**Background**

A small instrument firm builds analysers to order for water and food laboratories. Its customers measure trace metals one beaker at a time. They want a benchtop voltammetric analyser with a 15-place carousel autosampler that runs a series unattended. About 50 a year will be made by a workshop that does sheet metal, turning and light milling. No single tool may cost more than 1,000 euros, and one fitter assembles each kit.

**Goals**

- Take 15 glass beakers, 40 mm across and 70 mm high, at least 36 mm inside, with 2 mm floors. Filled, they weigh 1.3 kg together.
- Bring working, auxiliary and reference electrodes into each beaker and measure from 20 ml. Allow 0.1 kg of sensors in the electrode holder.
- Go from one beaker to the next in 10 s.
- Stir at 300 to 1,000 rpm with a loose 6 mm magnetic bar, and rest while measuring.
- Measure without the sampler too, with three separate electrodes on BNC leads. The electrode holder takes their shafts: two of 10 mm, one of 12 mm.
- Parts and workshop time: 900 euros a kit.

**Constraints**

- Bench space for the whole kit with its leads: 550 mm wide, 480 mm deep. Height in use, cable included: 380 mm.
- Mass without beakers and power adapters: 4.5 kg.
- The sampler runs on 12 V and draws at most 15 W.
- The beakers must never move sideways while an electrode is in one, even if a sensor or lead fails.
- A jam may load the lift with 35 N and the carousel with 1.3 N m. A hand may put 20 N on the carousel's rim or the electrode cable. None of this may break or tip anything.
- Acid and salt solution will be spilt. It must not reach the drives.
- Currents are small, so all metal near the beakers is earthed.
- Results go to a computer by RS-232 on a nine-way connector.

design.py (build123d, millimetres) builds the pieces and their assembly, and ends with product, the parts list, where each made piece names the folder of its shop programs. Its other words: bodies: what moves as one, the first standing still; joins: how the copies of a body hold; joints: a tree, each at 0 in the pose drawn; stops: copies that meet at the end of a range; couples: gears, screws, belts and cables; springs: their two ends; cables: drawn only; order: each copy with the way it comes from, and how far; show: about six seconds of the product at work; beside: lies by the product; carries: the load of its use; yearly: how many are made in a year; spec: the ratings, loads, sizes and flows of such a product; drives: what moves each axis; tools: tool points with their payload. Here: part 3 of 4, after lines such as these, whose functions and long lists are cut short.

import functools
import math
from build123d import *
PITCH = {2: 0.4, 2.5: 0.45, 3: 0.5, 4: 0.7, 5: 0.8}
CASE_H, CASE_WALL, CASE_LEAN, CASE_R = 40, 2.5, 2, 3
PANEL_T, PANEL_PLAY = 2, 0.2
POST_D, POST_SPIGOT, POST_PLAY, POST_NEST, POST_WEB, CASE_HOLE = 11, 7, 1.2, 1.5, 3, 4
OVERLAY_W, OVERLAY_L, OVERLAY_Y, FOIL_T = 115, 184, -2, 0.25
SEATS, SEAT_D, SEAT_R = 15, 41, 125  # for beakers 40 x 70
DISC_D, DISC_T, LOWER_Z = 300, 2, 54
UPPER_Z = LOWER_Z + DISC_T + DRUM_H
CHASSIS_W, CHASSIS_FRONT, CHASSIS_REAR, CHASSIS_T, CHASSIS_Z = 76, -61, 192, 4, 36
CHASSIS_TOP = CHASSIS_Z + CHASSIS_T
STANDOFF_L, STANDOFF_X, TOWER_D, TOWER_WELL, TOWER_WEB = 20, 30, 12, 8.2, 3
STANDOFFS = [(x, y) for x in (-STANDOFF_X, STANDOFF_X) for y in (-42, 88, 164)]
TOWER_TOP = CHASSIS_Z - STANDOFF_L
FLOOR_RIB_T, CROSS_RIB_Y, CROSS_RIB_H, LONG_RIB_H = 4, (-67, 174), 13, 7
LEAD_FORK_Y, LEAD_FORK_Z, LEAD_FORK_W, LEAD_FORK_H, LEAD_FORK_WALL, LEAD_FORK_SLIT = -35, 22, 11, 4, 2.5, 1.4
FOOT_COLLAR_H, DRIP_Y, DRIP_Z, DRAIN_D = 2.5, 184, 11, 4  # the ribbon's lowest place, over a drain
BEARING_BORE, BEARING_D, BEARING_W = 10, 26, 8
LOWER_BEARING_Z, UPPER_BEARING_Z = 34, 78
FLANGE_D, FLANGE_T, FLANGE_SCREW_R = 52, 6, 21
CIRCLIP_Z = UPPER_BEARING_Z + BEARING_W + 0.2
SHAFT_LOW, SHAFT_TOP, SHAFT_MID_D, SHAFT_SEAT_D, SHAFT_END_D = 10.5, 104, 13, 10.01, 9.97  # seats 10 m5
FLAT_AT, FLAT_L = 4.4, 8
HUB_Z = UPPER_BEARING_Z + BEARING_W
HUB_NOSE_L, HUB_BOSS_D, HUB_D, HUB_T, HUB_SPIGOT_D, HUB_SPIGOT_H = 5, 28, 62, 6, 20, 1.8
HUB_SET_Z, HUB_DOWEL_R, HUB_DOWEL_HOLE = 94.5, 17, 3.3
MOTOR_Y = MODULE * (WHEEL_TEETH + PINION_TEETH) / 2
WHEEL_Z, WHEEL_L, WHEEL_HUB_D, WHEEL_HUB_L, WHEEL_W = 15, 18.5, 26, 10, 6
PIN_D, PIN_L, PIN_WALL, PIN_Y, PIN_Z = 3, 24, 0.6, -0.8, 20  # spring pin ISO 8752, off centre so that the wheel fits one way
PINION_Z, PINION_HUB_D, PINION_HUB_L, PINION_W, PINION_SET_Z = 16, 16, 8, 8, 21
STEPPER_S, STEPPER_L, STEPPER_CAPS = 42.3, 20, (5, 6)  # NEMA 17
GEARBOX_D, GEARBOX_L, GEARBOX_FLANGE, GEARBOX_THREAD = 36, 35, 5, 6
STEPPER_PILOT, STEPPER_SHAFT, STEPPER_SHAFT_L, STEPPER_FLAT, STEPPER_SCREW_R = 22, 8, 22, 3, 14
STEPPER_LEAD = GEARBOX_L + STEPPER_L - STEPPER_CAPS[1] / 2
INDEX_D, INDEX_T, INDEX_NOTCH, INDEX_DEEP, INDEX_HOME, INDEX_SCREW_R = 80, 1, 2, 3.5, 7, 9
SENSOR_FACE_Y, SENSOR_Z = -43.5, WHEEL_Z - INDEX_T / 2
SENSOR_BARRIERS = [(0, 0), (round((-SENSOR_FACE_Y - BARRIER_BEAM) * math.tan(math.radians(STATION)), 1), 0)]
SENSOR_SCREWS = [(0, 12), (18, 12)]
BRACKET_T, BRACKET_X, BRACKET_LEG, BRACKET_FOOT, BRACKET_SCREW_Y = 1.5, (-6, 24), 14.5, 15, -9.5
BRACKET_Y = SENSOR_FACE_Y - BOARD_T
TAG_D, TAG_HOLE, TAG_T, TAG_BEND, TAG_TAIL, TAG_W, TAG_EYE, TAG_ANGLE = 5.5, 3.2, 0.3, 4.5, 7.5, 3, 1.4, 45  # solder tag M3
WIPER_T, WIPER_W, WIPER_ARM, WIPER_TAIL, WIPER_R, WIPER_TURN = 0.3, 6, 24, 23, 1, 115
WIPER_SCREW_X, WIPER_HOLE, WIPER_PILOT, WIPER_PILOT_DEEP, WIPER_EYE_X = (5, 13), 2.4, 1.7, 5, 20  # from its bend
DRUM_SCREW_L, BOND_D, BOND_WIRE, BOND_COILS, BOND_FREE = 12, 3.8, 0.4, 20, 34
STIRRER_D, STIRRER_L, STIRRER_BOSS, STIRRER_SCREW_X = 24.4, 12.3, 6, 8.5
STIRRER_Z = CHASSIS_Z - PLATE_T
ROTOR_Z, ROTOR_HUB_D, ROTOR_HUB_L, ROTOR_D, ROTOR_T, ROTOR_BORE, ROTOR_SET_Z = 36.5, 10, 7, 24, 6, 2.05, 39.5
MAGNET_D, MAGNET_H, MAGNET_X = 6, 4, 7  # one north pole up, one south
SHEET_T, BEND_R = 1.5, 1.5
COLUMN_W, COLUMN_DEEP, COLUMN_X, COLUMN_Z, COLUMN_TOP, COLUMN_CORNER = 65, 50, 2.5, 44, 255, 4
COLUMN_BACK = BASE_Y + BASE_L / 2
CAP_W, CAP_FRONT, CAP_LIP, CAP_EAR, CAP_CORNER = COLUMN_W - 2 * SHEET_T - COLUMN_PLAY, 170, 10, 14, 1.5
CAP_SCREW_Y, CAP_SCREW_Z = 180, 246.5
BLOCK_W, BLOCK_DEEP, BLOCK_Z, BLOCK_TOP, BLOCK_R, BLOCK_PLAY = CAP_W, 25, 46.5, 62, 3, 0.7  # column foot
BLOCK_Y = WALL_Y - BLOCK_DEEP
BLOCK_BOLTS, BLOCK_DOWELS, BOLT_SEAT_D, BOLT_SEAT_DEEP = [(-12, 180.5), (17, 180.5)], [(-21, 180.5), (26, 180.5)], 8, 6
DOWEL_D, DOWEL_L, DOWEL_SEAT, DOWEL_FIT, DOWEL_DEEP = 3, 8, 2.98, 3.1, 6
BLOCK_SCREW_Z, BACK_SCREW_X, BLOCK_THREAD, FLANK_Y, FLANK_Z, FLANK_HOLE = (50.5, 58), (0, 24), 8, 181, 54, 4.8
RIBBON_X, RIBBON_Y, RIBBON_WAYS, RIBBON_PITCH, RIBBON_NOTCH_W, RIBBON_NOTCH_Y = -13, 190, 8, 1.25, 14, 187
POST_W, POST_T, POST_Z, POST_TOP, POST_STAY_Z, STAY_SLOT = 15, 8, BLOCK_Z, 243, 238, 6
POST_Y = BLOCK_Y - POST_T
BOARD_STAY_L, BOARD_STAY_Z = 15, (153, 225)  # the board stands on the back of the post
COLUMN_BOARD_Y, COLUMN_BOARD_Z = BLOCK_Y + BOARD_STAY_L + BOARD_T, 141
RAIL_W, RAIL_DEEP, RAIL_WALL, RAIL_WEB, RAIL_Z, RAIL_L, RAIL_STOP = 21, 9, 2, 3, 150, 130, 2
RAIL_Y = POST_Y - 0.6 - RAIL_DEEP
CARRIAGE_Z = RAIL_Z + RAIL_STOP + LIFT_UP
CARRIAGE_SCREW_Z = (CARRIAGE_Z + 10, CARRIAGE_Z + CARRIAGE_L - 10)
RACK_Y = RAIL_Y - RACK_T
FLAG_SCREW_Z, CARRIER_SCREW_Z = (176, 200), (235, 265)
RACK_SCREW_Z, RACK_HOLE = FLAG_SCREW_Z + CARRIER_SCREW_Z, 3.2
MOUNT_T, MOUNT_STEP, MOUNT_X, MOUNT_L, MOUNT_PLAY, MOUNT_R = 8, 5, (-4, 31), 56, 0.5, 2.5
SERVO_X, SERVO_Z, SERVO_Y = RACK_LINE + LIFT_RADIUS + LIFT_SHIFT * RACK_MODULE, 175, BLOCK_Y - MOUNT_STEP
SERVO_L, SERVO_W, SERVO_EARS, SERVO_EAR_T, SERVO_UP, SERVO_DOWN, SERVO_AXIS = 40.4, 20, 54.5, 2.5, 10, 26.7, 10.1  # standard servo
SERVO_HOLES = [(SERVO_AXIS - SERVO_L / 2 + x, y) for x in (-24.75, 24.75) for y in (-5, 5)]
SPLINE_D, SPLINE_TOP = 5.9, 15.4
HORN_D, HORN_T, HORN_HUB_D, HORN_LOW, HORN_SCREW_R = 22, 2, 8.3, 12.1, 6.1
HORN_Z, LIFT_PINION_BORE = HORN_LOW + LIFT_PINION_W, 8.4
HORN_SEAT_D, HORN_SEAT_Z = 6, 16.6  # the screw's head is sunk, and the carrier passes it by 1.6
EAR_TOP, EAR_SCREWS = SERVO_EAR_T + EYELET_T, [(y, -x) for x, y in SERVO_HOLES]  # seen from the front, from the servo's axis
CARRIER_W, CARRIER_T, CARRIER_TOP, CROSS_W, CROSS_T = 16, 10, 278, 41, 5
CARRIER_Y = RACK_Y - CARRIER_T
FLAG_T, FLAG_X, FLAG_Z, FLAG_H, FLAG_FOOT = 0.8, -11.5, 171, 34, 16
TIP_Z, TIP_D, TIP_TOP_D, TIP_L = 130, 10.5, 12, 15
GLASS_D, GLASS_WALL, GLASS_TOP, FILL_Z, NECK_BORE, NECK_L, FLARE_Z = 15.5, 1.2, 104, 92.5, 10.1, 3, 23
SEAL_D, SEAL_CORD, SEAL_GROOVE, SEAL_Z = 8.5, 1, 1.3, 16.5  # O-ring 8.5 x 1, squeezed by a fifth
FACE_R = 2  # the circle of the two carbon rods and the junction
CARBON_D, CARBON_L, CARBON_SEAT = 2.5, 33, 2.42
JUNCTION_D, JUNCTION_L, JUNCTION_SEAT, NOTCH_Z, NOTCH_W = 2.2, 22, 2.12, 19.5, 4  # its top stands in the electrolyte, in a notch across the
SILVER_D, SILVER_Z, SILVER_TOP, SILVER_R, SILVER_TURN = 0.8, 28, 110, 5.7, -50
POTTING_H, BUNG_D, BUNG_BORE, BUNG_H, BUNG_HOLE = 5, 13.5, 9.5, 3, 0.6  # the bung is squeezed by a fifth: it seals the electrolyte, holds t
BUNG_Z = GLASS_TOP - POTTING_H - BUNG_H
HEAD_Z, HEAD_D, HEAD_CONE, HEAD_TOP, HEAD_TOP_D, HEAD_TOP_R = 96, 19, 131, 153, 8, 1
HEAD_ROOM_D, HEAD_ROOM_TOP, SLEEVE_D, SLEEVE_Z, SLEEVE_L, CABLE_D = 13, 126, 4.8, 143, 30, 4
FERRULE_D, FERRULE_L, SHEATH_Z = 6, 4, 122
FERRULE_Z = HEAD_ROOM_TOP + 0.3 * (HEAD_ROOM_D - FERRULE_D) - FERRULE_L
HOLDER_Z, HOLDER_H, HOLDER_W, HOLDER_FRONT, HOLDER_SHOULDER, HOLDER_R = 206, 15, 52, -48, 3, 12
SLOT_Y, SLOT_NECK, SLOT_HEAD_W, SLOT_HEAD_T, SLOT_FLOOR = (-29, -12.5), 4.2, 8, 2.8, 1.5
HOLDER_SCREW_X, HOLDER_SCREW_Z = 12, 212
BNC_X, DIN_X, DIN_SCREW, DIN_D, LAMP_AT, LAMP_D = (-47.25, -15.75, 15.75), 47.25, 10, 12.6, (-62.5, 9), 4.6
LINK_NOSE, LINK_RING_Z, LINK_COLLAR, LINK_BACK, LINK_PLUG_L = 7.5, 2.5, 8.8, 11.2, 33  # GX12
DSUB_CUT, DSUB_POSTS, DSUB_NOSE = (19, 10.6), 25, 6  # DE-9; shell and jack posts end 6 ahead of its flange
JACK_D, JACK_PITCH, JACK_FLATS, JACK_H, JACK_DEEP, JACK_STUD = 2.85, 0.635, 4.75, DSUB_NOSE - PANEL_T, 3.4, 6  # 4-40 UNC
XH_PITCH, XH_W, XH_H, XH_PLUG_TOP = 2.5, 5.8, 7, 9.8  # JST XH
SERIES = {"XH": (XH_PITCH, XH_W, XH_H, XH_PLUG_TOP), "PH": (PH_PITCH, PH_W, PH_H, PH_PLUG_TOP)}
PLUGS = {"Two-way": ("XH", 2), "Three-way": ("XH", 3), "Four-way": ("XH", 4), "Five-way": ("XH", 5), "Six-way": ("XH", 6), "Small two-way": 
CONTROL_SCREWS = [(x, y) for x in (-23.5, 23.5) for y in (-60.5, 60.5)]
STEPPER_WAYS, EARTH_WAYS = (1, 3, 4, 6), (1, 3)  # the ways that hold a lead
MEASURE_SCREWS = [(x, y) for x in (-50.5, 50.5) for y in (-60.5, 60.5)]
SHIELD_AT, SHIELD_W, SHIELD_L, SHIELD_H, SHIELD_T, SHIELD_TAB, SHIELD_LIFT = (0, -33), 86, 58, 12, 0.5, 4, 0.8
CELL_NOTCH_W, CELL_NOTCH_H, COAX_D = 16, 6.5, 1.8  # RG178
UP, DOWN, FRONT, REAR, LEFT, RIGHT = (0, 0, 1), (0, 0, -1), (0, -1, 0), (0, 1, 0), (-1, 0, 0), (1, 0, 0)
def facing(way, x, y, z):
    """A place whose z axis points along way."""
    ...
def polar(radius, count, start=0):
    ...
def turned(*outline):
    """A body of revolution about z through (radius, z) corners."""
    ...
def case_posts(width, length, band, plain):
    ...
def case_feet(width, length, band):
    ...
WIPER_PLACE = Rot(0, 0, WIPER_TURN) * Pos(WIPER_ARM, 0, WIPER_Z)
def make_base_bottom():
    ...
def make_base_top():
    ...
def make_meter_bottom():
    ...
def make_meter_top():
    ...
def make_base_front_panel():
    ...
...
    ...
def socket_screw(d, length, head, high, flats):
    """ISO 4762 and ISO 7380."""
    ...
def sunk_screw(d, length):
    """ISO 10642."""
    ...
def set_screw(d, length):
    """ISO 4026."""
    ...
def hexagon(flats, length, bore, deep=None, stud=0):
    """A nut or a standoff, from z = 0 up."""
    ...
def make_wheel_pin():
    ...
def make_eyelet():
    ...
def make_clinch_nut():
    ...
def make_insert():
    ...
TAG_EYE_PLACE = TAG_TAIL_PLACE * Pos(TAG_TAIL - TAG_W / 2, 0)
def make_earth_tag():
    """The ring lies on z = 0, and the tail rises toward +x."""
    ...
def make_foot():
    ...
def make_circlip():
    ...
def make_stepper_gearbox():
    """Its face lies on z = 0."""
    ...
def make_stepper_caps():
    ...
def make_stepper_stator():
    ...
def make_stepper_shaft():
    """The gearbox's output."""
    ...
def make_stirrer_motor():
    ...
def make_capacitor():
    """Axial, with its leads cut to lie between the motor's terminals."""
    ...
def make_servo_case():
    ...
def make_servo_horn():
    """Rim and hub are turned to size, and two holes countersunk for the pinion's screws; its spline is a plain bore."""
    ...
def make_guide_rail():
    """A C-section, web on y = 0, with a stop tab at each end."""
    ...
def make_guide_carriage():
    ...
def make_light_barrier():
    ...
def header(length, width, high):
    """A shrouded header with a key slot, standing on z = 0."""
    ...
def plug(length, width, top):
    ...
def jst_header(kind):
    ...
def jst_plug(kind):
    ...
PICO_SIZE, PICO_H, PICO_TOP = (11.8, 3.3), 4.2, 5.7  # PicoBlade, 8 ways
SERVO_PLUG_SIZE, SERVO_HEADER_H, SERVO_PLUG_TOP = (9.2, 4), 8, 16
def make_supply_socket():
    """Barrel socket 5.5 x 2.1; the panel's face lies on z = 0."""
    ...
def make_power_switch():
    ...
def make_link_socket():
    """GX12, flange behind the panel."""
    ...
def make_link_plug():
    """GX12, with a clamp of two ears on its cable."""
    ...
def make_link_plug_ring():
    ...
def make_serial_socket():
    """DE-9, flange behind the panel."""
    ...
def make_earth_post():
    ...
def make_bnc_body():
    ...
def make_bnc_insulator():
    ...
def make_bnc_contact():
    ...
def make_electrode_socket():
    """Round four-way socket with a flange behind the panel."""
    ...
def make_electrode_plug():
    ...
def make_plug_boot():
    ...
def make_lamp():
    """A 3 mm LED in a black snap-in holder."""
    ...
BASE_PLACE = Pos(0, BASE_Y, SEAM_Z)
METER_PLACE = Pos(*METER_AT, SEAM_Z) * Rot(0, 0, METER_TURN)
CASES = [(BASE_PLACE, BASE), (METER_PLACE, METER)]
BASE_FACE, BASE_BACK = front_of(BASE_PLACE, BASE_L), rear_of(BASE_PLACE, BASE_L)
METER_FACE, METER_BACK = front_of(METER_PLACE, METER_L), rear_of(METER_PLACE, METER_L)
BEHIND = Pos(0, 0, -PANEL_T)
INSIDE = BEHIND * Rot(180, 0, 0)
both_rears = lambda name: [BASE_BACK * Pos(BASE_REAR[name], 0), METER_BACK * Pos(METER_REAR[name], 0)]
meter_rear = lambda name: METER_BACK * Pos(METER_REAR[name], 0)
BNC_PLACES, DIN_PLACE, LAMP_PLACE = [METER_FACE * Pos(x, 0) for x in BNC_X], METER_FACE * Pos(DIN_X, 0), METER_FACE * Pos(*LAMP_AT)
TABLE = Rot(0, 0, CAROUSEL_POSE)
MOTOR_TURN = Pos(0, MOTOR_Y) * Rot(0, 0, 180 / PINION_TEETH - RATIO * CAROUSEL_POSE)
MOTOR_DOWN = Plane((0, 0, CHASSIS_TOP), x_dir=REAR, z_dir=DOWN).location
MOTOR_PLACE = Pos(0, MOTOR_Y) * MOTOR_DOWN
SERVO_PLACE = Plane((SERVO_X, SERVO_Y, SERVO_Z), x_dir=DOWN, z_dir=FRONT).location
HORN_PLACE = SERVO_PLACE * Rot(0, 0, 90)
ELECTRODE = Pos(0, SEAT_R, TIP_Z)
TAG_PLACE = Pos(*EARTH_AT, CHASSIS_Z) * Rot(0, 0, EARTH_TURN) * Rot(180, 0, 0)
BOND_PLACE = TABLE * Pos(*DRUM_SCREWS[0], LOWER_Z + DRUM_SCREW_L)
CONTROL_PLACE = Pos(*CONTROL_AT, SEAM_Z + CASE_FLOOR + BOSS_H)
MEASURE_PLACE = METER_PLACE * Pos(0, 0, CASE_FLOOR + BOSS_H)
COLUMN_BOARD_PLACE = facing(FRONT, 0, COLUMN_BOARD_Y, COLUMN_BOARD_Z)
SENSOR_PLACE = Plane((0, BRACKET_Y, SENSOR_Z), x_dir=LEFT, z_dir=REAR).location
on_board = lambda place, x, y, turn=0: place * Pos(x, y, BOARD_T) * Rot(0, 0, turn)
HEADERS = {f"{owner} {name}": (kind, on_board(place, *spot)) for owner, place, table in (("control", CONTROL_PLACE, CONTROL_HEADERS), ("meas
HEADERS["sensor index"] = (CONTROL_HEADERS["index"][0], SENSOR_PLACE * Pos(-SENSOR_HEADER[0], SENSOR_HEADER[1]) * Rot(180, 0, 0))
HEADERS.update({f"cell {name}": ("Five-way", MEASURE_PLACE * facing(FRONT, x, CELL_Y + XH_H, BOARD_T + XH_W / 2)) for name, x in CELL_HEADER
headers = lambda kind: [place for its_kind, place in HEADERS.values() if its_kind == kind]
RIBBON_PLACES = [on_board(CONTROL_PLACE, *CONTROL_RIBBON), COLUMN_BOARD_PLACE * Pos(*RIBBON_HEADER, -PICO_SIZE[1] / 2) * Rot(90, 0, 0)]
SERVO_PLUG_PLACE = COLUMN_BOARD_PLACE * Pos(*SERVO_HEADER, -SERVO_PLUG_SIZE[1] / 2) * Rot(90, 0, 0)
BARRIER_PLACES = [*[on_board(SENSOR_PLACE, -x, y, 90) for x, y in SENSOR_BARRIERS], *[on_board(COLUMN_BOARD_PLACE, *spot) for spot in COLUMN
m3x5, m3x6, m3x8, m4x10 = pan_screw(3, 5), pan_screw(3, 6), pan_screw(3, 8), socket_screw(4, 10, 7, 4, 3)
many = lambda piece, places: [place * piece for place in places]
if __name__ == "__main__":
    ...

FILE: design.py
    assembly = Compound(children=[
        BASE_PLACE * make_base_bottom(),  # Base bottom-1
        BASE_PLACE * make_base_top(),  # Base top-1
        BASE_FACE * BEHIND * make_base_front_panel(),  # Base front panel-1
        BASE_BACK * BEHIND * make_base_rear_panel(),  # Base rear panel-1
        *many(make_foot(), [case * Pos(x, y, -CASE_H / 2) for case, sizes in CASES for x, y in case_feet(*sizes[:3])]),  # Foot
        *many(pan_screw(2.9, 9.5), [case * facing(DOWN, x, y, -POST_NEST - POST_WEB) for case, sizes in CASES for x, y in case_posts(*sizes)]),  # Case screw
        *many(hexagon(7, STANDOFF_L, 4, 10), [Pos(x, y, TOWER_TOP) for x, y in STANDOFFS]),  # Chassis standoff
        *many(socket_screw(4, 10, 7.6, 2.2, 2.5), [facing(DOWN, x, y, TOWER_TOP - TOWER_WEB) for x, y in STANDOFFS]),  # Floor screw
        *many(sunk_screw(4, 10), [Pos(x, y, CHASSIS_TOP) for x, y in STANDOFFS]),  # Chassis screw
        Pos(0, 0, CHASSIS_Z) * make_chassis(),  # Chassis-1
        *many(rod(DOWEL_D, DOWEL_L), [*[Pos(x, y, CHASSIS_Z) for x, y in BLOCK_DOWELS], TABLE * Pos(*HUB_DOWEL, UPPER_Z + HUB_SPIGOT_H - DOWEL_L)]),  # Dowel
        TAG_PLACE * make_earth_tag(),  # Earth tag-1
        TAG_PLACE * Pos(0, 0, TAG_T) * m3x5,  # Earth screw with locking patch-1
        WIPER_PLACE * make_earth_wiper(),  # Earth wiper-1
        *many(pan_screw(2.2, 4.5), [WIPER_PLACE * Pos(x, 0, WIPER_T) for x in WIPER_SCREW_X]),  # Wiper screw
        Pos(0, 0, CHASSIS_TOP) * make_bearing_housing(),  # Bearing housing-1
        *many(m4x10, [Pos(x, y, CHASSIS_TOP + FLANGE_T) for x, y in FLANGE_SCREWS]),  # Housing screw
        *many(rod(BEARING_D, BEARING_W, 15.2), [Pos(0, 0, z) for z in (LOWER_BEARING_Z, UPPER_BEARING_Z)]),  # Bearing outer ring
        *many(rod(15.1, BEARING_W, BEARING_BORE), [Pos(0, 0, z) for z in (LOWER_BEARING_Z, UPPER_BEARING_Z)]),  # Bearing inner ring
        Pos(0, 0, LOWER_BEARING_Z + BEARING_W) * make_bearing_spacer(),  # Bearing spacer-1
        Pos(0, 0, CIRCLIP_Z) * make_circlip(),  # Circlip-1
        TABLE * Pos(0, 0, SHAFT_LOW) * make_carousel_shaft(),  # Carousel shaft-1
        TABLE * Pos(0, 0, WHEEL_Z) * make_gear_wheel(),  # Gear wheel-1
        TABLE * facing(RIGHT, 0, PIN_Y, PIN_Z) * make_wheel_pin(),  # Wheel pin-1
        TABLE * Pos(0, 0, WHEEL_Z - INDEX_T) * make_index_wheel(),  # Index wheel-1
        *many(m3x8, [TABLE * facing(DOWN, x, y, WHEEL_Z - INDEX_T) for x, y in INDEX_SCREWS]),  # Index wheel screw with locking patch
        TABLE * Pos(0, 0, HUB_Z) * make_hub(),  # Hub-1
        TABLE * facing(RIGHT, FLAT_AT + 8, 0, HUB_SET_Z) * set_screw(4, 8),  # Shaft set screw with locking patch-1
        MOTOR_PLACE * make_stepper_gearbox(),  # Stepper gearbox-1
        MOTOR_PLACE * make_stepper_caps(),  # Stepper caps-1
        MOTOR_PLACE * make_stepper_stator(),  # Stepper stator-1
        MOTOR_TURN * MOTOR_DOWN * make_stepper_shaft(),  # Stepper shaft-1
        *many(m3x8, [facing(DOWN, x, y, CHASSIS_Z) for x, y in MOTOR_SCREWS]),  # Stepper screw with locking patch
        MOTOR_TURN * Pos(0, 0, PINION_Z) * make_motor_pinion(),  # Motor pinion-1
        MOTOR_TURN * facing(RIGHT, STEPPER_FLAT + 4, 0, PINION_SET_Z) * set_screw(3, 4),  # Pinion set screw with locking patch-1
        Pos(0, BRACKET_Y, CHASSIS_Z) * make_sensor_bracket(),  # Sensor bracket-1
        *many(make_clinch_nut(), [facing(FRONT, x, BRACKET_Y - BRACKET_T, SENSOR_Z + z) for x, z in SENSOR_SCREWS]),  # Bracket nut
        *many(m3x5, [facing(DOWN, x, y, CHASSIS_Z - BRACKET_T) for x, y in BRACKET_SCREWS]),  # Bracket screw
        SENSOR_PLACE * make_sensor_board(),  # Sensor board-1
        *many(m3x5, [on_board(SENSOR_PLACE, -x, y) for x, y in SENSOR_SCREWS]),  # Sensor board screw
        *many(make_light_barrier(), BARRIER_PLACES),  # Light barrier
        Pos(0, SEAT_R, STIRRER_Z) * make_stirrer_plate(),  # Stirrer plate-1
        *many(m3x6, [facing(DOWN, x, y, STIRRER_Z) for x, y in PLATE_SCREWS]),  # Stirrer plate screw with locking patch
        Pos(0, SEAT_R, STIRRER_Z) * make_stirrer_motor(),  # Stirrer motor-1
        Pos(0, SEAT_R, STIRRER_Z - 2) * rod(2, 10),  # Stirrer motor shaft-1
        facing(REAR, 0, SEAT_R, STIRRER_Z - STIRRER_L - 1.5) * make_capacitor(),  # Suppressor capacitor-1
        *many(pan_screw(2, 4), [Pos(x, y, CHASSIS_Z) for x, y in STIRRER_SCREWS]),  # Stirrer screw with locking patch
        Pos(0, SEAT_R, ROTOR_Z) * make_stirrer_rotor(),  # Stirrer rotor-1
        facing(REAR, 0, SEAT_R + ROTOR_HUB_D / 2, ROTOR_SET_Z) * set_screw(2, 4),  # Rotor set screw with locking patch-1
        *many(rod(MAGNET_D, MAGNET_H), [Pos(side * MAGNET_X, SEAT_R, ROTOR_Z + ROTOR_HUB_L + ROTOR_T - MAGNET_H) for side in (-1, 1)]),  # Magnet
        CONTROL_PLACE * make_control_board(),  # Control board-1
        *many(pan_screw(2.9, 8), [on_board(place, *spot) for place, spots in ((CONTROL_PLACE, CONTROL_SCREWS), (MEASURE_PLACE, MEASURE_SCREWS)) for spot in spots]),  # Board screw
        *many(jst_header("Two-way"), headers("Two-way")),  # Two-way header
        *many(jst_plug("Two-way"), headers("Two-way")),  # Two-way plug
        *many(jst_header("Three-way"), headers("Three-way")),  # Three-way header
        *many(jst_plug("Three-way"), headers("Three-way")),  # Three-way plug
        *many(jst_header("Four-way"), headers("Four-way")),  # Four-way header
        *many(jst_plug("Four-way"), headers("Four-way")),  # Four-way plug
        *many(jst_header("Five-way"), headers("Five-way")),  # Five-way header
        *many(jst_plug("Five-way"), headers("Five-way")),  # Five-way plug
        *many(jst_header("Six-way"), headers("Six-way")),  # Six-way header
        *many(jst_plug("Six-way"), headers("Six-way")),  # Six-way plug
        *many(jst_header("Small two-way"), headers("Small two-way")),  # Small two-way header
        *many(jst_plug("Small two-way"), headers("Small two-way")),  # Small two-way plug
        *many(jst_header("Small four-way"), headers("Small four-way")),  # Small four-way header
        *many(jst_plug("Small four-way"), headers("Small four-way")),  # Small four-way plug
        *many(header(*PICO_SIZE, PICO_H), RIBBON_PLACES),  # Ribbon header
        *many(plug(*PICO_SIZE, PICO_TOP), RIBBON_PLACES),  # Ribbon plug
        SERVO_PLUG_PLACE * header(*SERVO_PLUG_SIZE, SERVO_HEADER_H),  # Servo header-1
        SERVO_PLUG_PLACE * plug(*SERVO_PLUG_SIZE, SERVO_PLUG_TOP),  # Servo plug-1
        *many(make_supply_socket(), both_rears("jack")),  # Supply socket
        *many(hexagon(13, 4, 8), [place * INSIDE for place in both_rears("jack")]),  # Supply socket nut
        *many(make_power_switch(), both_rears("switch")),  # Power switch
        *many(make_link_socket(), both_rears("link")),  # Link socket
        *many(hexagon(14, 2, 12), both_rears("link")),  # Link socket nut
        *many(make_link_plug(), both_rears("link")),  # Link plug
        *many(make_link_plug_ring(), both_rears("link")),  # Link plug ring
        TABLE * Pos(0, 0, UPPER_Z) * make_upper_disc(),  # Upper disc-1
        TABLE * Pos(0, 0, LOWER_Z) * make_lower_disc(),  # Lower disc-1
        TABLE * Pos(0, 0, LOWER_Z + DISC_T) * make_drum(),  # Drum-1
        BOND_PLACE * make_bonding_spring(),  # Bonding spring-1
        *many(pan_screw(5, DRUM_SCREW_L), [TABLE * facing(way, x, y, z) for way, z in ((UP, UPPER_Z + DISC_T), (DOWN, LOWER_Z)) for x, y in DRUM_SCREWS]),  # Drum screw with locking patch
        *many(pan_screw(5, 8), [TABLE * Pos(x, y, UPPER_Z + DISC_T) for x, y in HUB_SCREWS]),  # Hub screw with locking patch
        Pos(0, 0, UPPER_Z + DISC_T) * make_centre_foil(),  # Centre foil-1
        Pos(0, BLOCK_Y, CHASSIS_TOP) * make_column_foot(),  # Column foot-1
        *many(socket_screw(4, 20, 7, 4, 3), [Pos(x, y, BLOCK_TOP - BOLT_SEAT_DEEP) for x, y in BLOCK_BOLTS]),  # Column foot bolt
        Pos(COLUMN_X, COLUMN_BACK, COLUMN_Z) * make_column(),  # Column-1
        *many(pan_screw(4, 8), [*[facing(REAR, x, COLUMN_BACK, z) for x, z in BACK_SCREWS], *[facing(way, COLUMN_X + side * COLUMN_W / 2, FLANK_Y, FLANK_Z) for way, side in SIDES]]),  # Column screw
        facing(REAR, 0, COLUMN_BACK, POST_STAY_Z) * m3x6,  # Wall screw-1
        Pos(COLUMN_X, CAP_FRONT, COLUMN_TOP) * make_column_cap(),  # Column cap-1
        *many(make_clinch_nut(), [facing((-side, 0, 0), COLUMN_X + side * (CAP_W / 2 - SHEET_T), CAP_SCREW_Y, CAP_SCREW_Z) for _, side in SIDES]),  # Cap nut
        *many(m3x5, [facing(way, COLUMN_X + side * COLUMN_W / 2, CAP_SCREW_Y, CAP_SCREW_Z) for way, side in SIDES]),  # Cap screw
        Pos(0, POST_Y, POST_Z) * make_guide_post(),  # Guide post-1

        *many(socket_screw(4, 14, 7, 4, 3), [facing(FRONT, x, POST_Y, z) for x, z in POST_SCREWS]),  # Post screw
        facing(REAR, 0, BLOCK_Y, POST_STAY_Z) * hexagon(5.5, BLOCK_DEEP, 3, 6, 6),  # Post standoff-1
        Pos(0, RAIL_Y, CARRIAGE_Z) * make_guide_carriage(),  # Guide carriage-1
        Pos(0, RAIL_Y, RAIL_Z) * make_guide_rail(),  # Guide rail-1
        facing(FRONT, 0, SERVO_Y, MOUNT_Z) * make_servo_mount(),  # Servo mount-1
        *many(pan_screw(3, 16), [facing(REAR, 0, SERVO_Y + MOUNT_T, z) for z in CARRIAGE_SCREW_Z]),  # Carriage screw
        *many(hexagon(5.5, BOARD_STAY_L, 3, 6, 6), [facing(REAR, 0, BLOCK_Y, z) for z in BOARD_STAY_Z]),  # Board standoff
        COLUMN_BOARD_PLACE * make_column_board(),  # Column board-1
        *many(m3x6, [facing(REAR, 0, COLUMN_BOARD_Y, z) for z in BOARD_STAY_Z]),  # Column board screw
        SERVO_PLACE * make_servo_case(),  # Servo case-1
        *many(make_eyelet(), [SERVO_PLACE * Pos(x, y, SERVO_EAR_T) for x, y in SERVO_HOLES]),  # Servo eyelet
        HORN_PLACE * Pos(0, 0, EAR_TOP) * make_rail_wiper(),  # Rail wiper-1
        HORN_PLACE * Pos(0, 0, EAR_TOP) * make_horn_wiper(),  # Horn wiper-1
        *many(slotted_screw(3, 8, 5.6, 1.8), [SERVO_PLACE * Pos(x, y, EAR_TOP + WIPER_T) for x, y in SERVO_HOLES]),  # Servo screw with locking patch
        SERVO_PLACE * turned((0, SERVO_UP - 1.9), (SPLINE_D / 2, SERVO_UP - 1.9), (SPLINE_D / 2, SPLINE_TOP), (1.5, SPLINE_TOP), (1.5, SPLINE_TOP - 4.8), (0, SPLINE_TOP - 4.8)),  # Servo output-1
        HORN_PLACE * make_servo_horn(),  # Servo horn-1
        SERVO_PLACE * Pos(0, 0, HORN_SEAT_Z) * m3x5,  # Horn screw with locking patch-1
        HORN_PLACE * Pos(0, 0, HORN_LOW) * make_lift_pinion(),  # Lift pinion-1
        *many(sunk_screw(2, 5), [HORN_PLACE * Pos(x, y, HORN_Z + HORN_T) for x, y in HORN_SCREWS]),  # Lift pinion screw with locking patch
        facing(FRONT, 0, RAIL_Y, SERVO_Z) * make_rack(),  # Rack-1
        facing(FRONT, 0, RACK_Y, HOLDER_Z) * make_carrier(),  # Carrier-1
        *many(sunk_screw(3, 16), [facing(FRONT, 0, CARRIER_Y, z) for z in CARRIER_SCREW_Z]),  # Carrier screw
        Pos(FLAG_CORNER, FLAG_Y, FLAG_Z) * make_flag(),  # Flag-1
        *many(m3x6, [facing(FRONT, 0, FLAG_Y, z) for z in FLAG_SCREW_Z]),  # Flag screw
        Pos(0, SEAT_R, HOLDER_Z) * make_holder(),  # Holder-1
        *many(make_insert(), [facing(REAR, side * HOLDER_SCREW_X, CARRIER_Y, HOLDER_SCREW_Z) for side in (-1, 1)]),  # Holder insert
        *many(sunk_screw(3, 10), [facing(REAR, side * HOLDER_SCREW_X, CARRIER_Y + CROSS_T, HOLDER_SCREW_Z) for side in (-1, 1)]),  # Holder screw
        *many(make_small_clip(), [Pos(0, SEAT_R + y, HOLDER_Z + SLOT_FLOOR) for y in SLOT_Y]),  # Small clip
        Pos(0, SEAT_R + SLOT_Y[0], HOLDER_Z + SLOT_FLOOR) * Rot(0, 0, 180) * make_large_clip(),  # Large clip-1
        Pos(0, SEAT_R, HOLDER_Z + SLOT_FLOOR) * Rot(0, 0, 90) * make_electrode_clip(),  # Electrode clip-1
        ELECTRODE * make_electrode_body(),  # Electrode body-1
        *many(rod(CARBON_D, CARBON_L), [ELECTRODE * Pos(x, y) for x, y in CARBONS]),  # Carbon electrode
        ELECTRODE * Pos(0, -FACE_R) * rod(JUNCTION_D, JUNCTION_L),  # Junction-1
        ELECTRODE * Pos(0, 0, SEAL_Z) * Torus((SEAL_D + SEAL_CORD) / 2, SEAL_CORD / 2),  # Tip seal-1
        ELECTRODE * make_glass_sleeve(),  # Glass sleeve-1
        ELECTRODE * facing(FRONT, 0, -GLASS_D / 2 - GLASS_WALL, FILL_Z) * make_filling_stopper(),  # Filling stopper-1
        ELECTRODE * Pos(0, 0, BUNG_Z) * make_bung(),  # Bung-1
        ELECTRODE * Pos(*SILVER_AT, SILVER_Z) * rod(SILVER_D, SILVER_TOP - SILVER_Z),  # Reference wire-1
        ELECTRODE * Pos(0, 0, GLASS_TOP - POTTING_H) * make_potting(),  # Potting-1
        ELECTRODE * Pos(0, 0, HEAD_Z) * make_electrode_cap(),  # Electrode cap-1
        ELECTRODE * Pos(0, 0, FERRULE_Z) * rod(FERRULE_D, FERRULE_L, CABLE_D),  # Cable ferrule-1
        ELECTRODE * Pos(0, 0, SLEEVE_Z) * rod(SLEEVE_D, SLEEVE_L, CABLE_D),  # Strain relief-1
        METER_PLACE * make_meter_bottom(),  # Meter bottom-1
        METER_PLACE * make_meter_top(),  # Meter top-1
        METER_PLACE * Pos(0, OVERLAY_Y, CASE_H / 2) * make_overlay(),  # Overlay-1
        METER_FACE * BEHIND * make_meter_front_panel(),  # Meter front panel-1
        METER_BACK * BEHIND * make_meter_rear_panel(),  # Meter rear panel-1
        MEASURE_PLACE * make_measuring_board(),  # Measuring board-1
        on_board(MEASURE_PLACE, *SHIELD_AT) * Pos(0, 0, SHIELD_H) * make_shield(),  # Shield-1
        *many(make_bnc_body(), BNC_PLACES),  # BNC body
        *many(make_bnc_insulator(), BNC_PLACES),  # BNC insulator
        *many(make_bnc_contact(), BNC_PLACES),  # BNC contact
        *many(hexagon(12.7, 2.4, 9.5), [place * INSIDE for place in BNC_PLACES]),  # BNC nut
        DIN_PLACE * make_electrode_socket(),  # Electrode socket-1
        *many(pan_screw(2.5, 5), [DIN_PLACE * Pos(side * DIN_SCREW, 0) for side in (-1, 1)]),  # Socket screw
        DIN_PLACE * make_electrode_plug(),  # Electrode plug-1
        DIN_PLACE * make_plug_boot(),  # Plug boot-1
        LAMP_PLACE * make_lamp(),  # Lamp-1
        meter_rear("serial") * make_serial_socket(),  # Serial socket-1
        *many(hexagon(JACK_FLATS, JACK_H, JACK_D, JACK_DEEP, JACK_STUD), [meter_rear("serial") * Pos(side * DSUB_POSTS / 2, 0) for side in (-1, 1)]),  # Jack post
        meter_rear("earth") * make_earth_post(),  # Earth post-1
        meter_rear("earth") * INSIDE * hexagon(7, 3.2, 4),  # Earth nut-1
    ])


# ---------------------------------------------------------------- product
def each(name, first, last=None):
    """Names of copies: the first so many, or a run."""
    return [f"{name}-{k}" for k in (range(first, last + 1) if last else range(1, first + 1))]


def one(*names):
    return [f"{name}-1" for name in names]


def thread(d, start, end, male=False, pitch=None):
    return {"male": male, "d": d, "pitch": pitch or PITCH[d], "from": list(start), "to": list(end)}


def made(material, finish, **more):
    return {"material": material, "finish": finish, **more}


def unit(name, material, finish, grams, *threads):
    return {"bought": name, "material": material, "finish": finish, "grams": grams, **({"threads": list(threads)} if threads else {})}


def standoff(d, length, flats, deep, grams):
    return unit(f"hexagon standoff M{d} x {length}, female-female, {flats} across flats, brass", "brass", "brass", grams,
                thread(d, (0, 0, 0), (0, 0, deep)), thread(d, (0, 0, length), (0, 0, length - deep)))


def stud_standoff(length, deep, grams):
    return unit(f"male-female hexagon standoff M3 x {length} + 6, 5.5 across flats, brass", "brass", "brass", grams,
                thread(3, (0, 0, -0.75), (0, 0, -6), True), thread(3, (0, 0, length), (0, 0, length - deep)))


def step(copies, way=None, travel=30, **more):
    return {"put": [copies] if isinstance(copies, str) else copies, **({"from": [round(v, 5) for v in way], "travel": travel} if way else {}), **more}


def group(name, steps, way, travel, **more):
    return [{"group": name, "steps": steps}, step("@" + name, way, travel, **more)]


def spot(place, x=0, y=0, z=0):
    return [round(v, 2) for v in (place * Pos(x, y, z)).position]


def axis_of(place, sign=1):
    return [round(sign * v, 5) for v in place.z_axis.direction]


def wire(colour, *points, d=1.2, body="frame"):
    return {"d": d, "finish": f"{colour} plastic", "through": [[body, list(at), list(way)] for at, way in points]}


def into_plug(name, pin):
    """The top of one contact of a plug, and the way into it."""
    kind, place = HEADERS[name]
    series, ways = PLUGS[kind]
    pitch, _, _, top = SERIES[series]
    return spot(place, (pin - (ways + 1) / 2) * pitch, 0, top), axis_of(place, -1)


def panel_wire(colour, fitting, terminal, name, pin, rise=7):
    """From a terminal behind a panel over a crest into a plug."""
    start, (end, down) = Vector(spot(fitting, *terminal)), into_plug(name, pin)
    run = Vector(end[0] - start.X, end[1] - start.Y).normalized()
    return wire(colour, (start, axis_of(fitting, -1)), (Vector(end) - run * rise + Vector(0, 0, rise), run), (end, down))


def cell_lead(fitting, terminal, name, pin, colour=None):
    """From a front socket into a cell plug. Without a colour it is coaxial, with its core on that contact and its braid on the next."""
    start, (end, inward) = Vector(spot(fitting, *terminal)), into_plug(name, pin if colour else pin + 0.5)
    run = Vector(end) - start
    middle = (start + run / 2, (run - Vector(inward) * run.dot(Vector(inward)) * 0.6).normalized())
    return wire(colour or "#c2a070", (start, inward), middle, (end, inward), d=1.2 if colour else COAX_D)


def lamp_core(k, colour):
    x, (end, down) = (2 * k - 3) * 1.27, into_plug("measure lamp", k)
    return wire(colour, (spot(LAMP_PLACE, x, 0, -11), axis_of(LAMP_PLACE, -1)), (spot(LAMP_PLACE, x + 9, 0, -20), (0.6, 0.8, 0)), ((end[0], end[1] - 7, end[2] + 7), REAR), (end, down))


def bonding_leads():
    """From the wiper and from the chassis to the control board's ground."""
    (first, down), (second, _) = [into_plug("control earth", way) for way in EARTH_WAYS]
    eye = TAG_PLACE * TAG_EYE_PLACE
    return [wire("green", (spot(WIPER_PLACE, WIPER_EYE_X, 0, WIPER_T + 0.6), WIPER_PLACE.x_axis.direction), ((-24, 58, 16), (-0.3, 1, 0.5)), ((first[0] + 2, first[1] - 6, first[2] + 5), (-0.5, 1, 0)), (first, down)),
            wire("green", (spot(eye), (-0.3, 1, -0.2)), ((second[0] + 3, second[1] - 3, second[2] + 8), (-0.7, 0.7, -0.2)), (second, down))]


def bridge(colour, first, start, second, end):
    """A loop between the terminals of two fittings of one panel."""
    a, b, inward = Vector(spot(first, *start)), Vector(spot(second, *end)), Vector(axis_of(first, -1))
    return wire(colour, (a, inward), ((a + b) / 2 + inward * 10, (b - a).normalized()), (b, -inward))


def supply_wires(jack, switch, name):
    """Plus runs through the switch; minus goes straight to the board."""
    return [bridge("red", jack, (0, 1.5, -13), switch, (0, 2.5, -16.5)),
            panel_wire("red", switch, (0, -2.5, -16.5), name, 2), panel_wire("black", jack, (0, -1.5, -13), name, 1)]


def ribbon_core(k):
    off, (low, high) = (k - (RIBBON_WAYS - 1) / 2) * RIBBON_PITCH, RIBBON_PLACES
    start, x, loop = spot(low, off, 0, PICO_TOP), RIBBON_X - off, RIBBON_Y - DRIP_Y
    return wire("#8d8a7c", (start, UP), ((start[0] + 9, start[1] + 3, 27), (0.8, 0.6, 0)), ((x, 170, 27), REAR), ((x, DRIP_Y - loop, DRIP_Z + loop), DOWN), ((x, DRIP_Y, DRIP_Z), REAR),
                ((x, RIBBON_Y, DRIP_Z + loop), UP), ((x, RIBBON_Y, BLOCK_TOP + 4), UP), (spot(high, -off, 0, PICO_TOP), UP))


def stepper_core(k, colour):
    y, z, (end, down) = MOTOR_Y + (k - 2.5) * 1.3, CHASSIS_TOP + STEPPER_LEAD, into_plug("control stepper", STEPPER_WAYS[k - 1])
    return wire(colour, ((2 - STEPPER_S / 2, y, z), LEFT), ((-30, y, z - 8), DOWN), ((-31, y, CHASSIS_Z), DOWN), (end, down))


def stirrer_core(k, colour):
    y, low, (end, down) = SEAT_R + (2 * k - 3) * 8, STIRRER_Z - STIRRER_L - 2.5, into_plug("control stirrer", k)
    return wire(colour, ((0, y, low), DOWN), ((-6, y, low - 5), LEFT), ((end[0] + 6, end[1], end[2] + 6), LEFT), (end, down))


def index_core(k, colour):
    (start, inward), (end, down) = into_plug("sensor index", k), into_plug("control index", k)
    return wire(colour, (start, FRONT), ((start[0] - 10, start[1] - 6.5, 14 + 1.5 * k), LEFT), ((end[0], LEAD_FORK_Y - FLOOR_RIB_T, LEAD_FORK_Z), REAR),
                ((end[0], LEAD_FORK_Y + FLOOR_RIB_T, LEAD_FORK_Z), REAR), ((end[0], end[1] - 7, end[2] + 7), REAR), (end, down))


def servo_core(k, colour):
    """The flat lead lies untwisted: its pulse core is way 1 of the plug, the supply way 2 and the black ground way 3."""
    x, y = SERVO_X + 1.3 * k, SERVO_Y + SERVO_DOWN - 4
    return wire(colour, ((x, y, SERVO_Z - SERVO_AXIS + 1.5), DOWN), ((x - 2.5, y, 136), (-0.3, 0, -1)), ((9.5, y, 120 - 1.3 * k), LEFT),
                (spot(SERVO_PLUG_PLACE, -2.54 * k, 0, SERVO_PLUG_TOP), UP))


def electrode_core(colour, x, y, z):
    return wire(colour, ((x, SEAT_R + y, TIP_Z + z), UP), ((x, SEAT_R + y, TIP_Z + SILVER_TOP + 2), UP), ((x / 2, SEAT_R + y / 2, TIP_Z + SHEATH_Z), UP), d=0.8, body="lift")


CLIPS = [*each("Small clip", 2), *one("Large clip", "Electrode clip")]
LIFT_BARRIERS = each("Light barrier", len(SENSOR_BARRIERS) + 1, len(BARRIER_PLACES))
CORES = ("red", "yellow", "green", "black")
LINK_PINS = [(x, y, -12) for x, y in polar(2.7, 4, 45)]
CELL_LEADS = [(1, None), (3, None), (5, "green"), (4, "black")]  # working, reference, counter, ground
PLUG_OUT = axis_of(DIN_PLACE)
BASE_LINK, METER_LINK = both_rears("link")
CASE_GREY, WHITE, COLUMN_GREY, PANEL_GREY, IVORY = "#cfcec2 paint", "#e4e3dc paint", "#b4b5aa paint", "#6b6c74 plastic", "#cdceb6 plastic"
ANODISED = "#55544c anodised aluminium"
STEPPER = "NEMA stepper motor 17, 42 x 20, 0.14 N m at 1 A, with planetary gearbox 13.7:1, 36 x 35, D shaft 8"
SERVO = "hobby servo standard 40 g, turns on and on, 6 V 1 A, 0.4 N m, with output of 25 teeth"
STIRRER = "flat brushed DC motor RF-300, 24.4 x 12.3, 6 V, 0.3 A at stall"
GUIDE = "low-profile linear slide 21 x 9.6, aluminium C-rail 130 with end stops, polymer carriage 50"
BNC, LINK, ROUND_PLUG = "BNC bulkhead socket 50 ohm, 3/8-32, with nut", "GX12 panel socket, 4 pins, 5 A, with nut", "round metal plug, 4 pins, latching, with boot"
LINK_PLUG = "GX12 cable plug, 4 contacts, 5 A, with coupling ring and cable clamp"
XH2, XH3, XH4, XH6 = (f"JST XH header and plug, {ways} ways, 3 A" for ways in (2, 3, 4, 6))
PH2, PH4 = (f"JST PH header and plug, {ways} ways, 2 A" for ways in (2, 4))
PICO, SERVO_PAIR = "PicoBlade header and plug, 8 ways, 1 A", "shrouded servo header and plug, 3 ways, 3 A"
XH5 = "JST XH side-entry header and plug, 5 ways, 3 A"
FAMILIES = {kind: [name for name in HEADERS if HEADERS[name][0] == kind] for kind in PLUGS}
copy_of = lambda name, half: next(f"{kind} {half}-{names.index(name) + 1}" for kind, names in FAMILIES.items() if name in names)
on = lambda owner, half: [copy_of(name, half) for name in HEADERS if name.startswith(owner)]

MADE = {
    "Base bottom": made("PA12", CASE_GREY), "Base top": made("PA12", CASE_GREY), "Meter bottom": made("PA12", CASE_GREY), "Meter top": made("PA12", CASE_GREY),
    "Base front panel": made("ABS", PANEL_GREY), "Base rear panel": made("ABS", PANEL_GREY), "Meter front panel": made("ABS", PANEL_GREY), "Meter rear panel": made("ABS", PANEL_GREY),
    "Overlay": made("PET", "aluminium"), "Centre foil": made("PET", "stainless steel"),
    "Chassis": made("aluminium 6061-T6", "aluminium"), "Bearing housing": made("aluminium 6061-T6", "aluminium"), "Hub": made("aluminium 6061-T6", "aluminium"),
    "Bearing spacer": made("aluminium 6061-T6", "aluminium"),
    "Carousel shaft": made("stainless steel 303", "stainless steel"), "Gear wheel": made("acetal (POM)", "white plastic"), "Motor pinion": made("brass C360", "brass"),
    "Index wheel": made("stainless steel 304", "stainless steel"), "Sensor bracket": made("steel DC01", "zinc steel"), "Stirrer rotor": made("aluminium 6061-T6", "aluminium"),
    "Upper disc": made("aluminium 5052-H32", WHITE), "Lower disc": made("aluminium 5052-H32", WHITE), "Drum": made("PVC", "#d6d5cd plastic"),
    "Column": made("steel DC01", COLUMN_GREY), "Column cap": made("steel DC01", CASE_GREY),
    "Column foot": made("aluminium 6061-T6", ANODISED), "Guide post": made("aluminium 6061-T6", ANODISED), "Servo mount": made("aluminium 6061-T6", ANODISED),
    "Rack": made("acetal (POM)", "#d9d5bf plastic"), "Lift pinion": made("brass C360", "brass"), "Carrier": made("aluminium 6061-T6", ANODISED), "Flag": made("stainless steel 304", "stainless steel"),
    "Holder": made("PA12", IVORY), "Small clip": made("PA12", IVORY), "Large clip": made("PA12", IVORY), "Electrode clip": made("PA12", IVORY, flexible=True),
    "Electrode body": made("PTFE", "white plastic"), "Electrode cap": made("PVC", "#e0dcd0 plastic"),
    "Control board": made("FR4", "green"), "Column board": made("FR4", "green"), "Sensor board": made("FR4", "green"), "Measuring board": made("FR4", "green"), "Shield": made("steel DC01", "tin"),
    "Stirrer plate": made("aluminium 5052-H32", "aluminium"), "Earth wiper": made("phosphor bronze", "tin", flexible=True), "Rail wiper": made("phosphor bronze", "tin", flexible=True), "Horn wiper": made("phosphor bronze", "tin", flexible=True), "Bonding spring": made("stainless steel 304", "stainless steel"),
}
STANDARD = {
    "FOOT 12x3": ["Foot"], "TAPPING 2.9x9.5": ["Case screw"], "TAPPING 2.9x8": ["Board screw"], "TAPPING 2.2x4.5": ["Wiper screw"], "ISO7380 M4x10": ["Floor screw"], "ISO10642 M4x10": ["Chassis screw"], "ISO2338 3x8": ["Dowel"],
    "ISO4762 M4x10": ["Housing screw"], "ISO4762 M4x14": ["Post screw"], "ISO4762 M4x20": ["Column foot bolt"], "BEARING 6000": ["Bearing outer ring", "Bearing inner ring"],
    "ISO7045 M3x5": ["Bracket screw", "Sensor board screw", "Cap screw", "Horn screw with locking patch", "Earth screw with locking patch"], "ISO7045 M3x6": ["Stirrer plate screw with locking patch", "Wall screw", "Column board screw", "Flag screw"],
    "ISO7045 M3x8": ["Index wheel screw with locking patch", "Stepper screw with locking patch"], "ISO7045 M3x16": ["Carriage screw"],
    "ISO7045 M2x4": ["Stirrer screw with locking patch"], "ISO7045 M2.5x5": ["Socket screw"], "ISO7045 M4x8": ["Column screw"],
    "ISO10642 M2x5": ["Lift pinion screw with locking patch"], "ISO10642 M3x10": ["Holder screw"], "ISO10642 M3x16": ["Carrier screw"],
    "ISO4026 M4x8": ["Shaft set screw with locking patch"], "ISO4026 M3x4": ["Pinion set screw with locking patch"], "ISO4026 M2x4": ["Rotor set screw with locking patch"],
    "CLINCH M3": ["Bracket nut", "Cap nut"], "INSERT M3x6": ["Holder insert"], "MAGNET 6x4": ["Magnet"], "JACK 5.5x2.1": ["Supply socket"], "ISO4035 M8x1": ["Supply socket nut"], "ISO4032 M4": ["Earth nut"],
}
UNITS = {
    "Chassis standoff": standoff(4, STANDOFF_L, 7, 10, 5.6), "Board standoff": stud_standoff(BOARD_STAY_L, 6, 3.4),
    "Post standoff": stud_standoff(BLOCK_DEEP, 6, 5.6), "Earth tag": unit("solder tag M3, tail bent up 45 deg", "brass, tinned", "tinned", 0.105),
    "Jack post": unit("D-sub jack screw, 4-40 UNC inside and outside, hexagon 4.75 x 4, stud 6", "brass, nickel plated", "nickel", 0.8,
                      thread(JACK_D, (0, 0, -1), (0, 0, -JACK_STUD), True, JACK_PITCH), thread(JACK_D, (0, 0, JACK_H), (0, 0, JACK_H - JACK_DEEP), pitch=JACK_PITCH)),
    "Circlip": unit("bore circlip DIN 472 26 x 1.2, groove 27.2 x 1.3", "spring steel", "blackened spring steel", 1.6),
    "Wheel pin": {**unit("slotted spring pin ISO 8752 3 x 24, heavy duty, 6.32 kN", "spring steel", "oiled spring steel", 0.8), "flexible": True},
    "Stepper gearbox": unit(STEPPER, "steel", "steel", 185, *[thread(3, (x, y, 0), (x, y, -GEARBOX_THREAD)) for x, y in STEPPER_SCREWS]), "Stepper caps": unit(STEPPER, "die-cast aluminium", "aluminium", 34),
    "Stepper stator": unit(STEPPER, "laminated steel", "black paint", 92), "Stepper shaft": unit(STEPPER, "steel", "ground steel", 12.5),
    "Stirrer motor": unit(STIRRER, "steel", "zinc steel", 21.6, *[thread(2, (x, 0, 0), (x, 0, -3)) for x, _ in STIRRER_SCREWS]), "Stirrer motor shaft": unit(STIRRER, "steel", "steel", 0.24),
    "Suppressor capacitor": unit("axial ceramic capacitor 100 nF 50 V", "ceramic", "#c9a23a plastic", 0.1),
    "Servo case": unit(SERVO, "pa6, glass-filled", "black plastic", 41), "Servo horn": unit("round aluminium servo horn, 25 teeth, rim turned to 22 and hub to 8.3", "aluminium", "aluminium", 2.2),
    "Servo output": unit(SERVO, "brass", "brass", 1.2, thread(3, (0, 0, SPLINE_TOP), (0, 0, SPLINE_TOP - 4.8))),
    "Guide rail": unit(GUIDE, "aluminium", "aluminium", 31, *[thread(3, (0, 0, z - RAIL_Z), (0, RAIL_WEB, z - RAIL_Z)) for z in RACK_SCREW_Z]),
    "Guide carriage": unit(GUIDE, "zinc with polymer liners", "#b9b8a0 plastic", 20, *[thread(3, (0, POST_Y - RAIL_Y, z - CARRIAGE_Z), (0, RAIL_WEB + 0.8, z - CARRIAGE_Z)) for z in CARRIAGE_SCREW_Z]),
    "Light barrier": unit("slotted optical switch ITR9608-F, home and limit sensor, 5 V 20 mA", "pc", "black plastic", 0.7),
    "Two-way header": unit(XH2, "pa66", "white plastic", 0.3), "Two-way plug": unit(XH2, "pa66", "white plastic", 0.2),
    "Three-way header": unit(XH3, "pa66", "white plastic", 0.4), "Three-way plug": unit(XH3, "pa66", "white plastic", 0.3),
    "Four-way header": unit(XH4, "pa66", "white plastic", 0.5), "Four-way plug": unit(XH4, "pa66", "white plastic", 0.4),
    "Five-way header": unit(XH5, "pa66", "white plastic", 0.7), "Five-way plug": unit(XH5, "pa66", "white plastic", 0.5),
    "Six-way header": unit(XH6, "pa66", "white plastic", 0.7), "Six-way plug": unit(XH6, "pa66", "white plastic", 0.6),
    "Small two-way header": unit(PH2, "pa66", "white plastic", 0.15), "Small two-way plug": unit(PH2, "pa66", "white plastic", 0.1),
    "Small four-way header": unit(PH4, "pa66", "white plastic", 0.25), "Small four-way plug": unit(PH4, "pa66", "white plastic", 0.2),
    "Ribbon header": unit(PICO, "pa66", "white plastic", 0.2), "Ribbon plug": unit(PICO, "pa66", "white plastic", 0.2),
    "Servo header": unit(SERVO_PAIR, "pa66", "black plastic", 0.4), "Servo plug": unit(SERVO_PAIR, "pa66", "black plastic", 0.5),
    "Power switch": unit("snap-in rocker switch KCD11, 1-pole, 3 A", "pa66", "black plastic", 1.9),
    "Link socket": unit(LINK, "zinc alloy, nickel plated", "nickel", 6.2, thread(12, (0, 0, -PANEL_T), (0, 0, LINK_NOSE), True, 1)),
    "Link socket nut": unit(LINK, "brass, nickel plated", "nickel", 1, thread(12, (0, 0, 0), (0, 0, 2), pitch=1)),
    "Link plug": unit(LINK_PLUG, "zinc alloy, nickel plated", "nickel", 9), "Link plug ring": unit(LINK_PLUG, "brass, nickel plated", "nickel", 3.6, thread(12, (0, 0, LINK_RING_Z), (0, 0, LINK_COLLAR), pitch=1)),
    "BNC body": unit(BNC, "brass, nickel plated", "nickel", 7.5, thread(9.5, (0, 0, 0), (0, 0, -9), True, 0.794)), "BNC insulator": unit(BNC, "ptfe", "white plastic", 1.3),
    "BNC contact": unit(BNC, "brass, gold plated", "brass", 0.7), "BNC nut": unit(BNC, "brass, nickel plated", "nickel", 1.4, thread(9.5, (0, 0, 0), (0, 0, 2.4), pitch=0.794)),
    "Electrode socket": unit("round flange socket, 4 pins, latching, 1 A", "brass, plated", "brass", 7, *[thread(2.5, (x, 0, -PANEL_T), (x, 0, -PANEL_T - 3)) for x in (-DIN_SCREW, DIN_SCREW)]),
    "Electrode plug": unit(ROUND_PLUG, "zinc alloy, plated", "#5a5148 chrome", 14), "Plug boot": unit(ROUND_PLUG, "pvc", "black plastic", 1.2),
    "Lamp": unit("panel LED 3 mm in snap-in holder, 2 V 10 mA", "pa66", "black plastic", 0.3),
    "Serial socket": unit("D-sub socket DE-9 for RS-232, solder cups, flange tapped 4-40 UNC", "steel, tin plated", "nickel", 6,
                          *[thread(JACK_D, (x, 0, -PANEL_T), (x, 0, -PANEL_T - 3), pitch=JACK_PITCH) for x in (-DSUB_POSTS / 2, DSUB_POSTS / 2)]),
    "Earth post": unit("earth binding post 4 mm, M4 stud, 10 A", "brass, nickel plated", "nickel", 8, thread(4, (0, 0, 0), (0, 0, -11), True)),
    "Glass sleeve": unit("blown borosilicate electrode sleeve 15.5 x 89 with filling hole, neck ground to 10.1", "glass", "clear", 10.5),
    "Filling stopper": unit("clear silicone stopper 3.7 x 3.2 with head, for an electrode's filling hole", "silicone", "clear", 0.06),
    "Carbon electrode": unit("glassy carbon rod 2.5 x 33", "glassy carbon", "black plastic", 0.25), "Junction": unit("porous ceramic junction pin 2.2 x 22", "ceramic", "white plastic", 0.2),
    "Reference wire": unit("chlorided silver wire 0.8 x 82", "silver", "#8f8a86 paint", 0.43), "Potting": unit("epoxy potting resin", "epoxy", "#d8d2c0 plastic", 0.35),
    "Strain relief": unit("soft PVC sleeve 4.8 x 4 x 30", "pvc", "black plastic", 0.2),
    "Cable ferrule": unit("crimp ring 6 x 4 for a cable of 4", "brass", "brass", 0.5),
    "Tip seal": {"bought": "ORING 8.5x1", "material": "silicone", "finish": "white rubber"}, "Bung": unit("silicone tube 9.5 x 13.5, cut 3 long", "silicone", "white rubber", 0.26),
    "Servo eyelet": unit("flanged servo eyelet for M3, 4.3 x 2.4, flange 7, blackened brass", "brass", "blackened steel", 0.28),
    "Servo screw with locking patch": unit("slotted pan head screw ISO 1580 M3 x 8", "steel", "zinc steel", 0.7, thread(3, (0, 0, 0), (0, 0, -8), True)),
    **{f"{name} screw with locking patch": {"bought": size, "material": "stainless steel 304", "finish": "stainless steel"} for name, size in (("Drum", "ISO7045 M5x12"), ("Hub", "ISO7045 M5x8"))},
}

METER_STEPS = [
    step("Meter bottom-1"), step(each("Foot", 5, 8), DOWN),
    *group("measuring board", [step("Measuring board-1"), step([*on("measure", "header"), *on("cell", "header")], UP), step("Shield-1", UP)], UP, 40), step(each("Board screw", 5, 8), UP),
    *group("meter front", [step("Meter front panel-1"), *[step([f"BNC {part}-{k}" for part in ("body", "insulator", "contact")], PLUG_OUT) for k in (1, 2, 3)], step(each("BNC nut", 3), axis_of(DIN_PLACE, -1)),
                           step("Electrode socket-1", axis_of(DIN_PLACE, -1)), step(each("Socket screw", 2), PLUG_OUT), step("Lamp-1", PLUG_OUT)], UP, 50),
    *group("meter rear", [step("Meter rear panel-1"), step(["Supply socket-2", "Power switch-2", "Earth post-1"], axis_of(METER_BACK)),
                          step(["Supply socket nut-2", "Earth nut-1", "Link socket-2", "Serial socket-1"], axis_of(METER_BACK, -1)), step(["Link socket nut-2", *each("Jack post", 2)], axis_of(METER_BACK))], UP, 50),
    step(on("measure", "plug"), UP), step(on("cell", "plug"), path=[[round(v * XH_PLUG_TOP, 3) for v in PLUG_OUT], [0, 0, 40]]), step("Meter top-1", UP, 50), step(each("Case screw", 5, 8), DOWN), step("Overlay-1", UP),
]
DRIVE_STEPS = [
    step("Chassis-1"), step(each("Dowel", 2), UP), step("Earth tag-1", DOWN), step("Earth screw with locking patch-1", DOWN),
    *group("spindle", [step("Bearing housing-1"), *group("shaft", [step("Carousel shaft-1"), step(["Bearing inner ring-1", "Bearing outer ring-1"], DOWN, 40), step("Bearing spacer-1", UP, 70),
                                                               step(["Bearing inner ring-2", "Bearing outer ring-2"], UP, 40)], UP, 90),
                       step("Circlip-1", UP)], UP, 40),
    step(each("Housing screw", 4), UP), step(one("Stepper gearbox", "Stepper caps", "Stepper stator", "Stepper shaft"), UP, 40), step(each("Stepper screw with locking patch", 4), DOWN),
    step("Motor pinion-1", DOWN), step("Pinion set screw with locking patch-1", axis_of(MOTOR_TURN * facing(RIGHT, 0, 0, 0))),
    *group("wheel", [step("Gear wheel-1"), step("Index wheel-1", DOWN), step(each("Index wheel screw with locking patch", 3), DOWN)], DOWN, 30),
    step("Wheel pin-1", axis_of(TABLE * facing(RIGHT, 0, 0, 0)), 55),
    *group("index sensor", [step("Sensor bracket-1"), step(each("Bracket nut", 2), FRONT, 10),
                            *group("sensor board", [step("Sensor board-1"), step(each("Light barrier", 2), REAR), step(on("sensor", "header"), FRONT)], REAR, 30), step(each("Sensor board screw", 2), REAR)], FRONT, 40),
    step(each("Bracket screw", 2), DOWN), step(on("sensor", "plug"), FRONT),
    *group("stirrer unit", [step("Stirrer plate-1"), step(one("Stirrer motor", "Stirrer motor shaft"), DOWN), step("Suppressor capacitor-1", DOWN), step(each("Stirrer screw with locking patch", 2), UP),
                            *group("rotor", [step("Stirrer rotor-1"), step(each("Magnet", 2), UP)], UP, 30), step("Rotor set screw with locking patch-1", REAR)], DOWN, 40),
    step(each("Stirrer plate screw with locking patch", 2), DOWN),
]

GUIDE_STEPS = [
    step("Guide post-1"), step(["Post standoff-1", *each("Board standoff", 2)], REAR), step(one("Guide carriage", "Guide rail"), FRONT), step("Servo mount-1", REAR), step(each("Carriage screw", 2), REAR),
    step("Column foot-1", REAR), step(each("Post screw", 2), FRONT),
]
LIFT_STEPS = [
    step(one("Servo case", "Servo output"), FRONT, 60), step(each("Servo eyelet", 4), FRONT), step("Rail wiper-1", UP), step("Horn wiper-1", FRONT), step(each("Servo screw with locking patch", 4), FRONT),
    step("Rack-1", FRONT), step("Flag-1", FRONT, 50), step(each("Flag screw", 2), FRONT),
    *group("horn", [step("Servo horn-1"), step("Lift pinion-1", REAR), step(each("Lift pinion screw with locking patch", 2), FRONT)], FRONT, 30), step("Horn screw with locking patch-1", FRONT),
    *group("column board", [step("Column board-1"), step(LIFT_BARRIERS, FRONT), step(["Ribbon header-2", "Servo header-1"], REAR)], REAR, 40),
    step(each("Column board screw", 2), REAR), step(["Ribbon plug-2", "Servo plug-1"], DOWN, 20),
]
COLUMN_STEPS = [step("Column-1"), *group("cap", [step("Column cap-1"), step("Cap nut-1", RIGHT, 10), step("Cap nut-2", LEFT, 10)], UP, 40), step("Cap screw-1", LEFT), step("Cap screw-2", RIGHT)]
HEAD_STEPS = [step("Holder-1"), step(each("Holder insert", 2), REAR), step("Carrier-1", REAR), step(each("Holder screw", 2), REAR)]
ELECTRODE_STEPS = [
    # the cores are bonded to the carbon rods with silver epoxy first, and the sleeve is filled with potassium chloride solution before its stopper goes in
    step("Electrode body-1"), step([*each("Carbon electrode", 2), "Junction-1"], DOWN, 40), step("Tip seal-1", UP, 100), step("Glass sleeve-1", UP, 100),
    step("Bung-1", UP), step("Reference wire-1", UP, 90), step("Potting-1", in_place="poured"), *group("electrode head", [step("Electrode cap-1"), step("Cable ferrule-1", DOWN, 40)], UP, 30), step("Strain relief-1", UP),
    step("Filling stopper-1", FRONT),
]
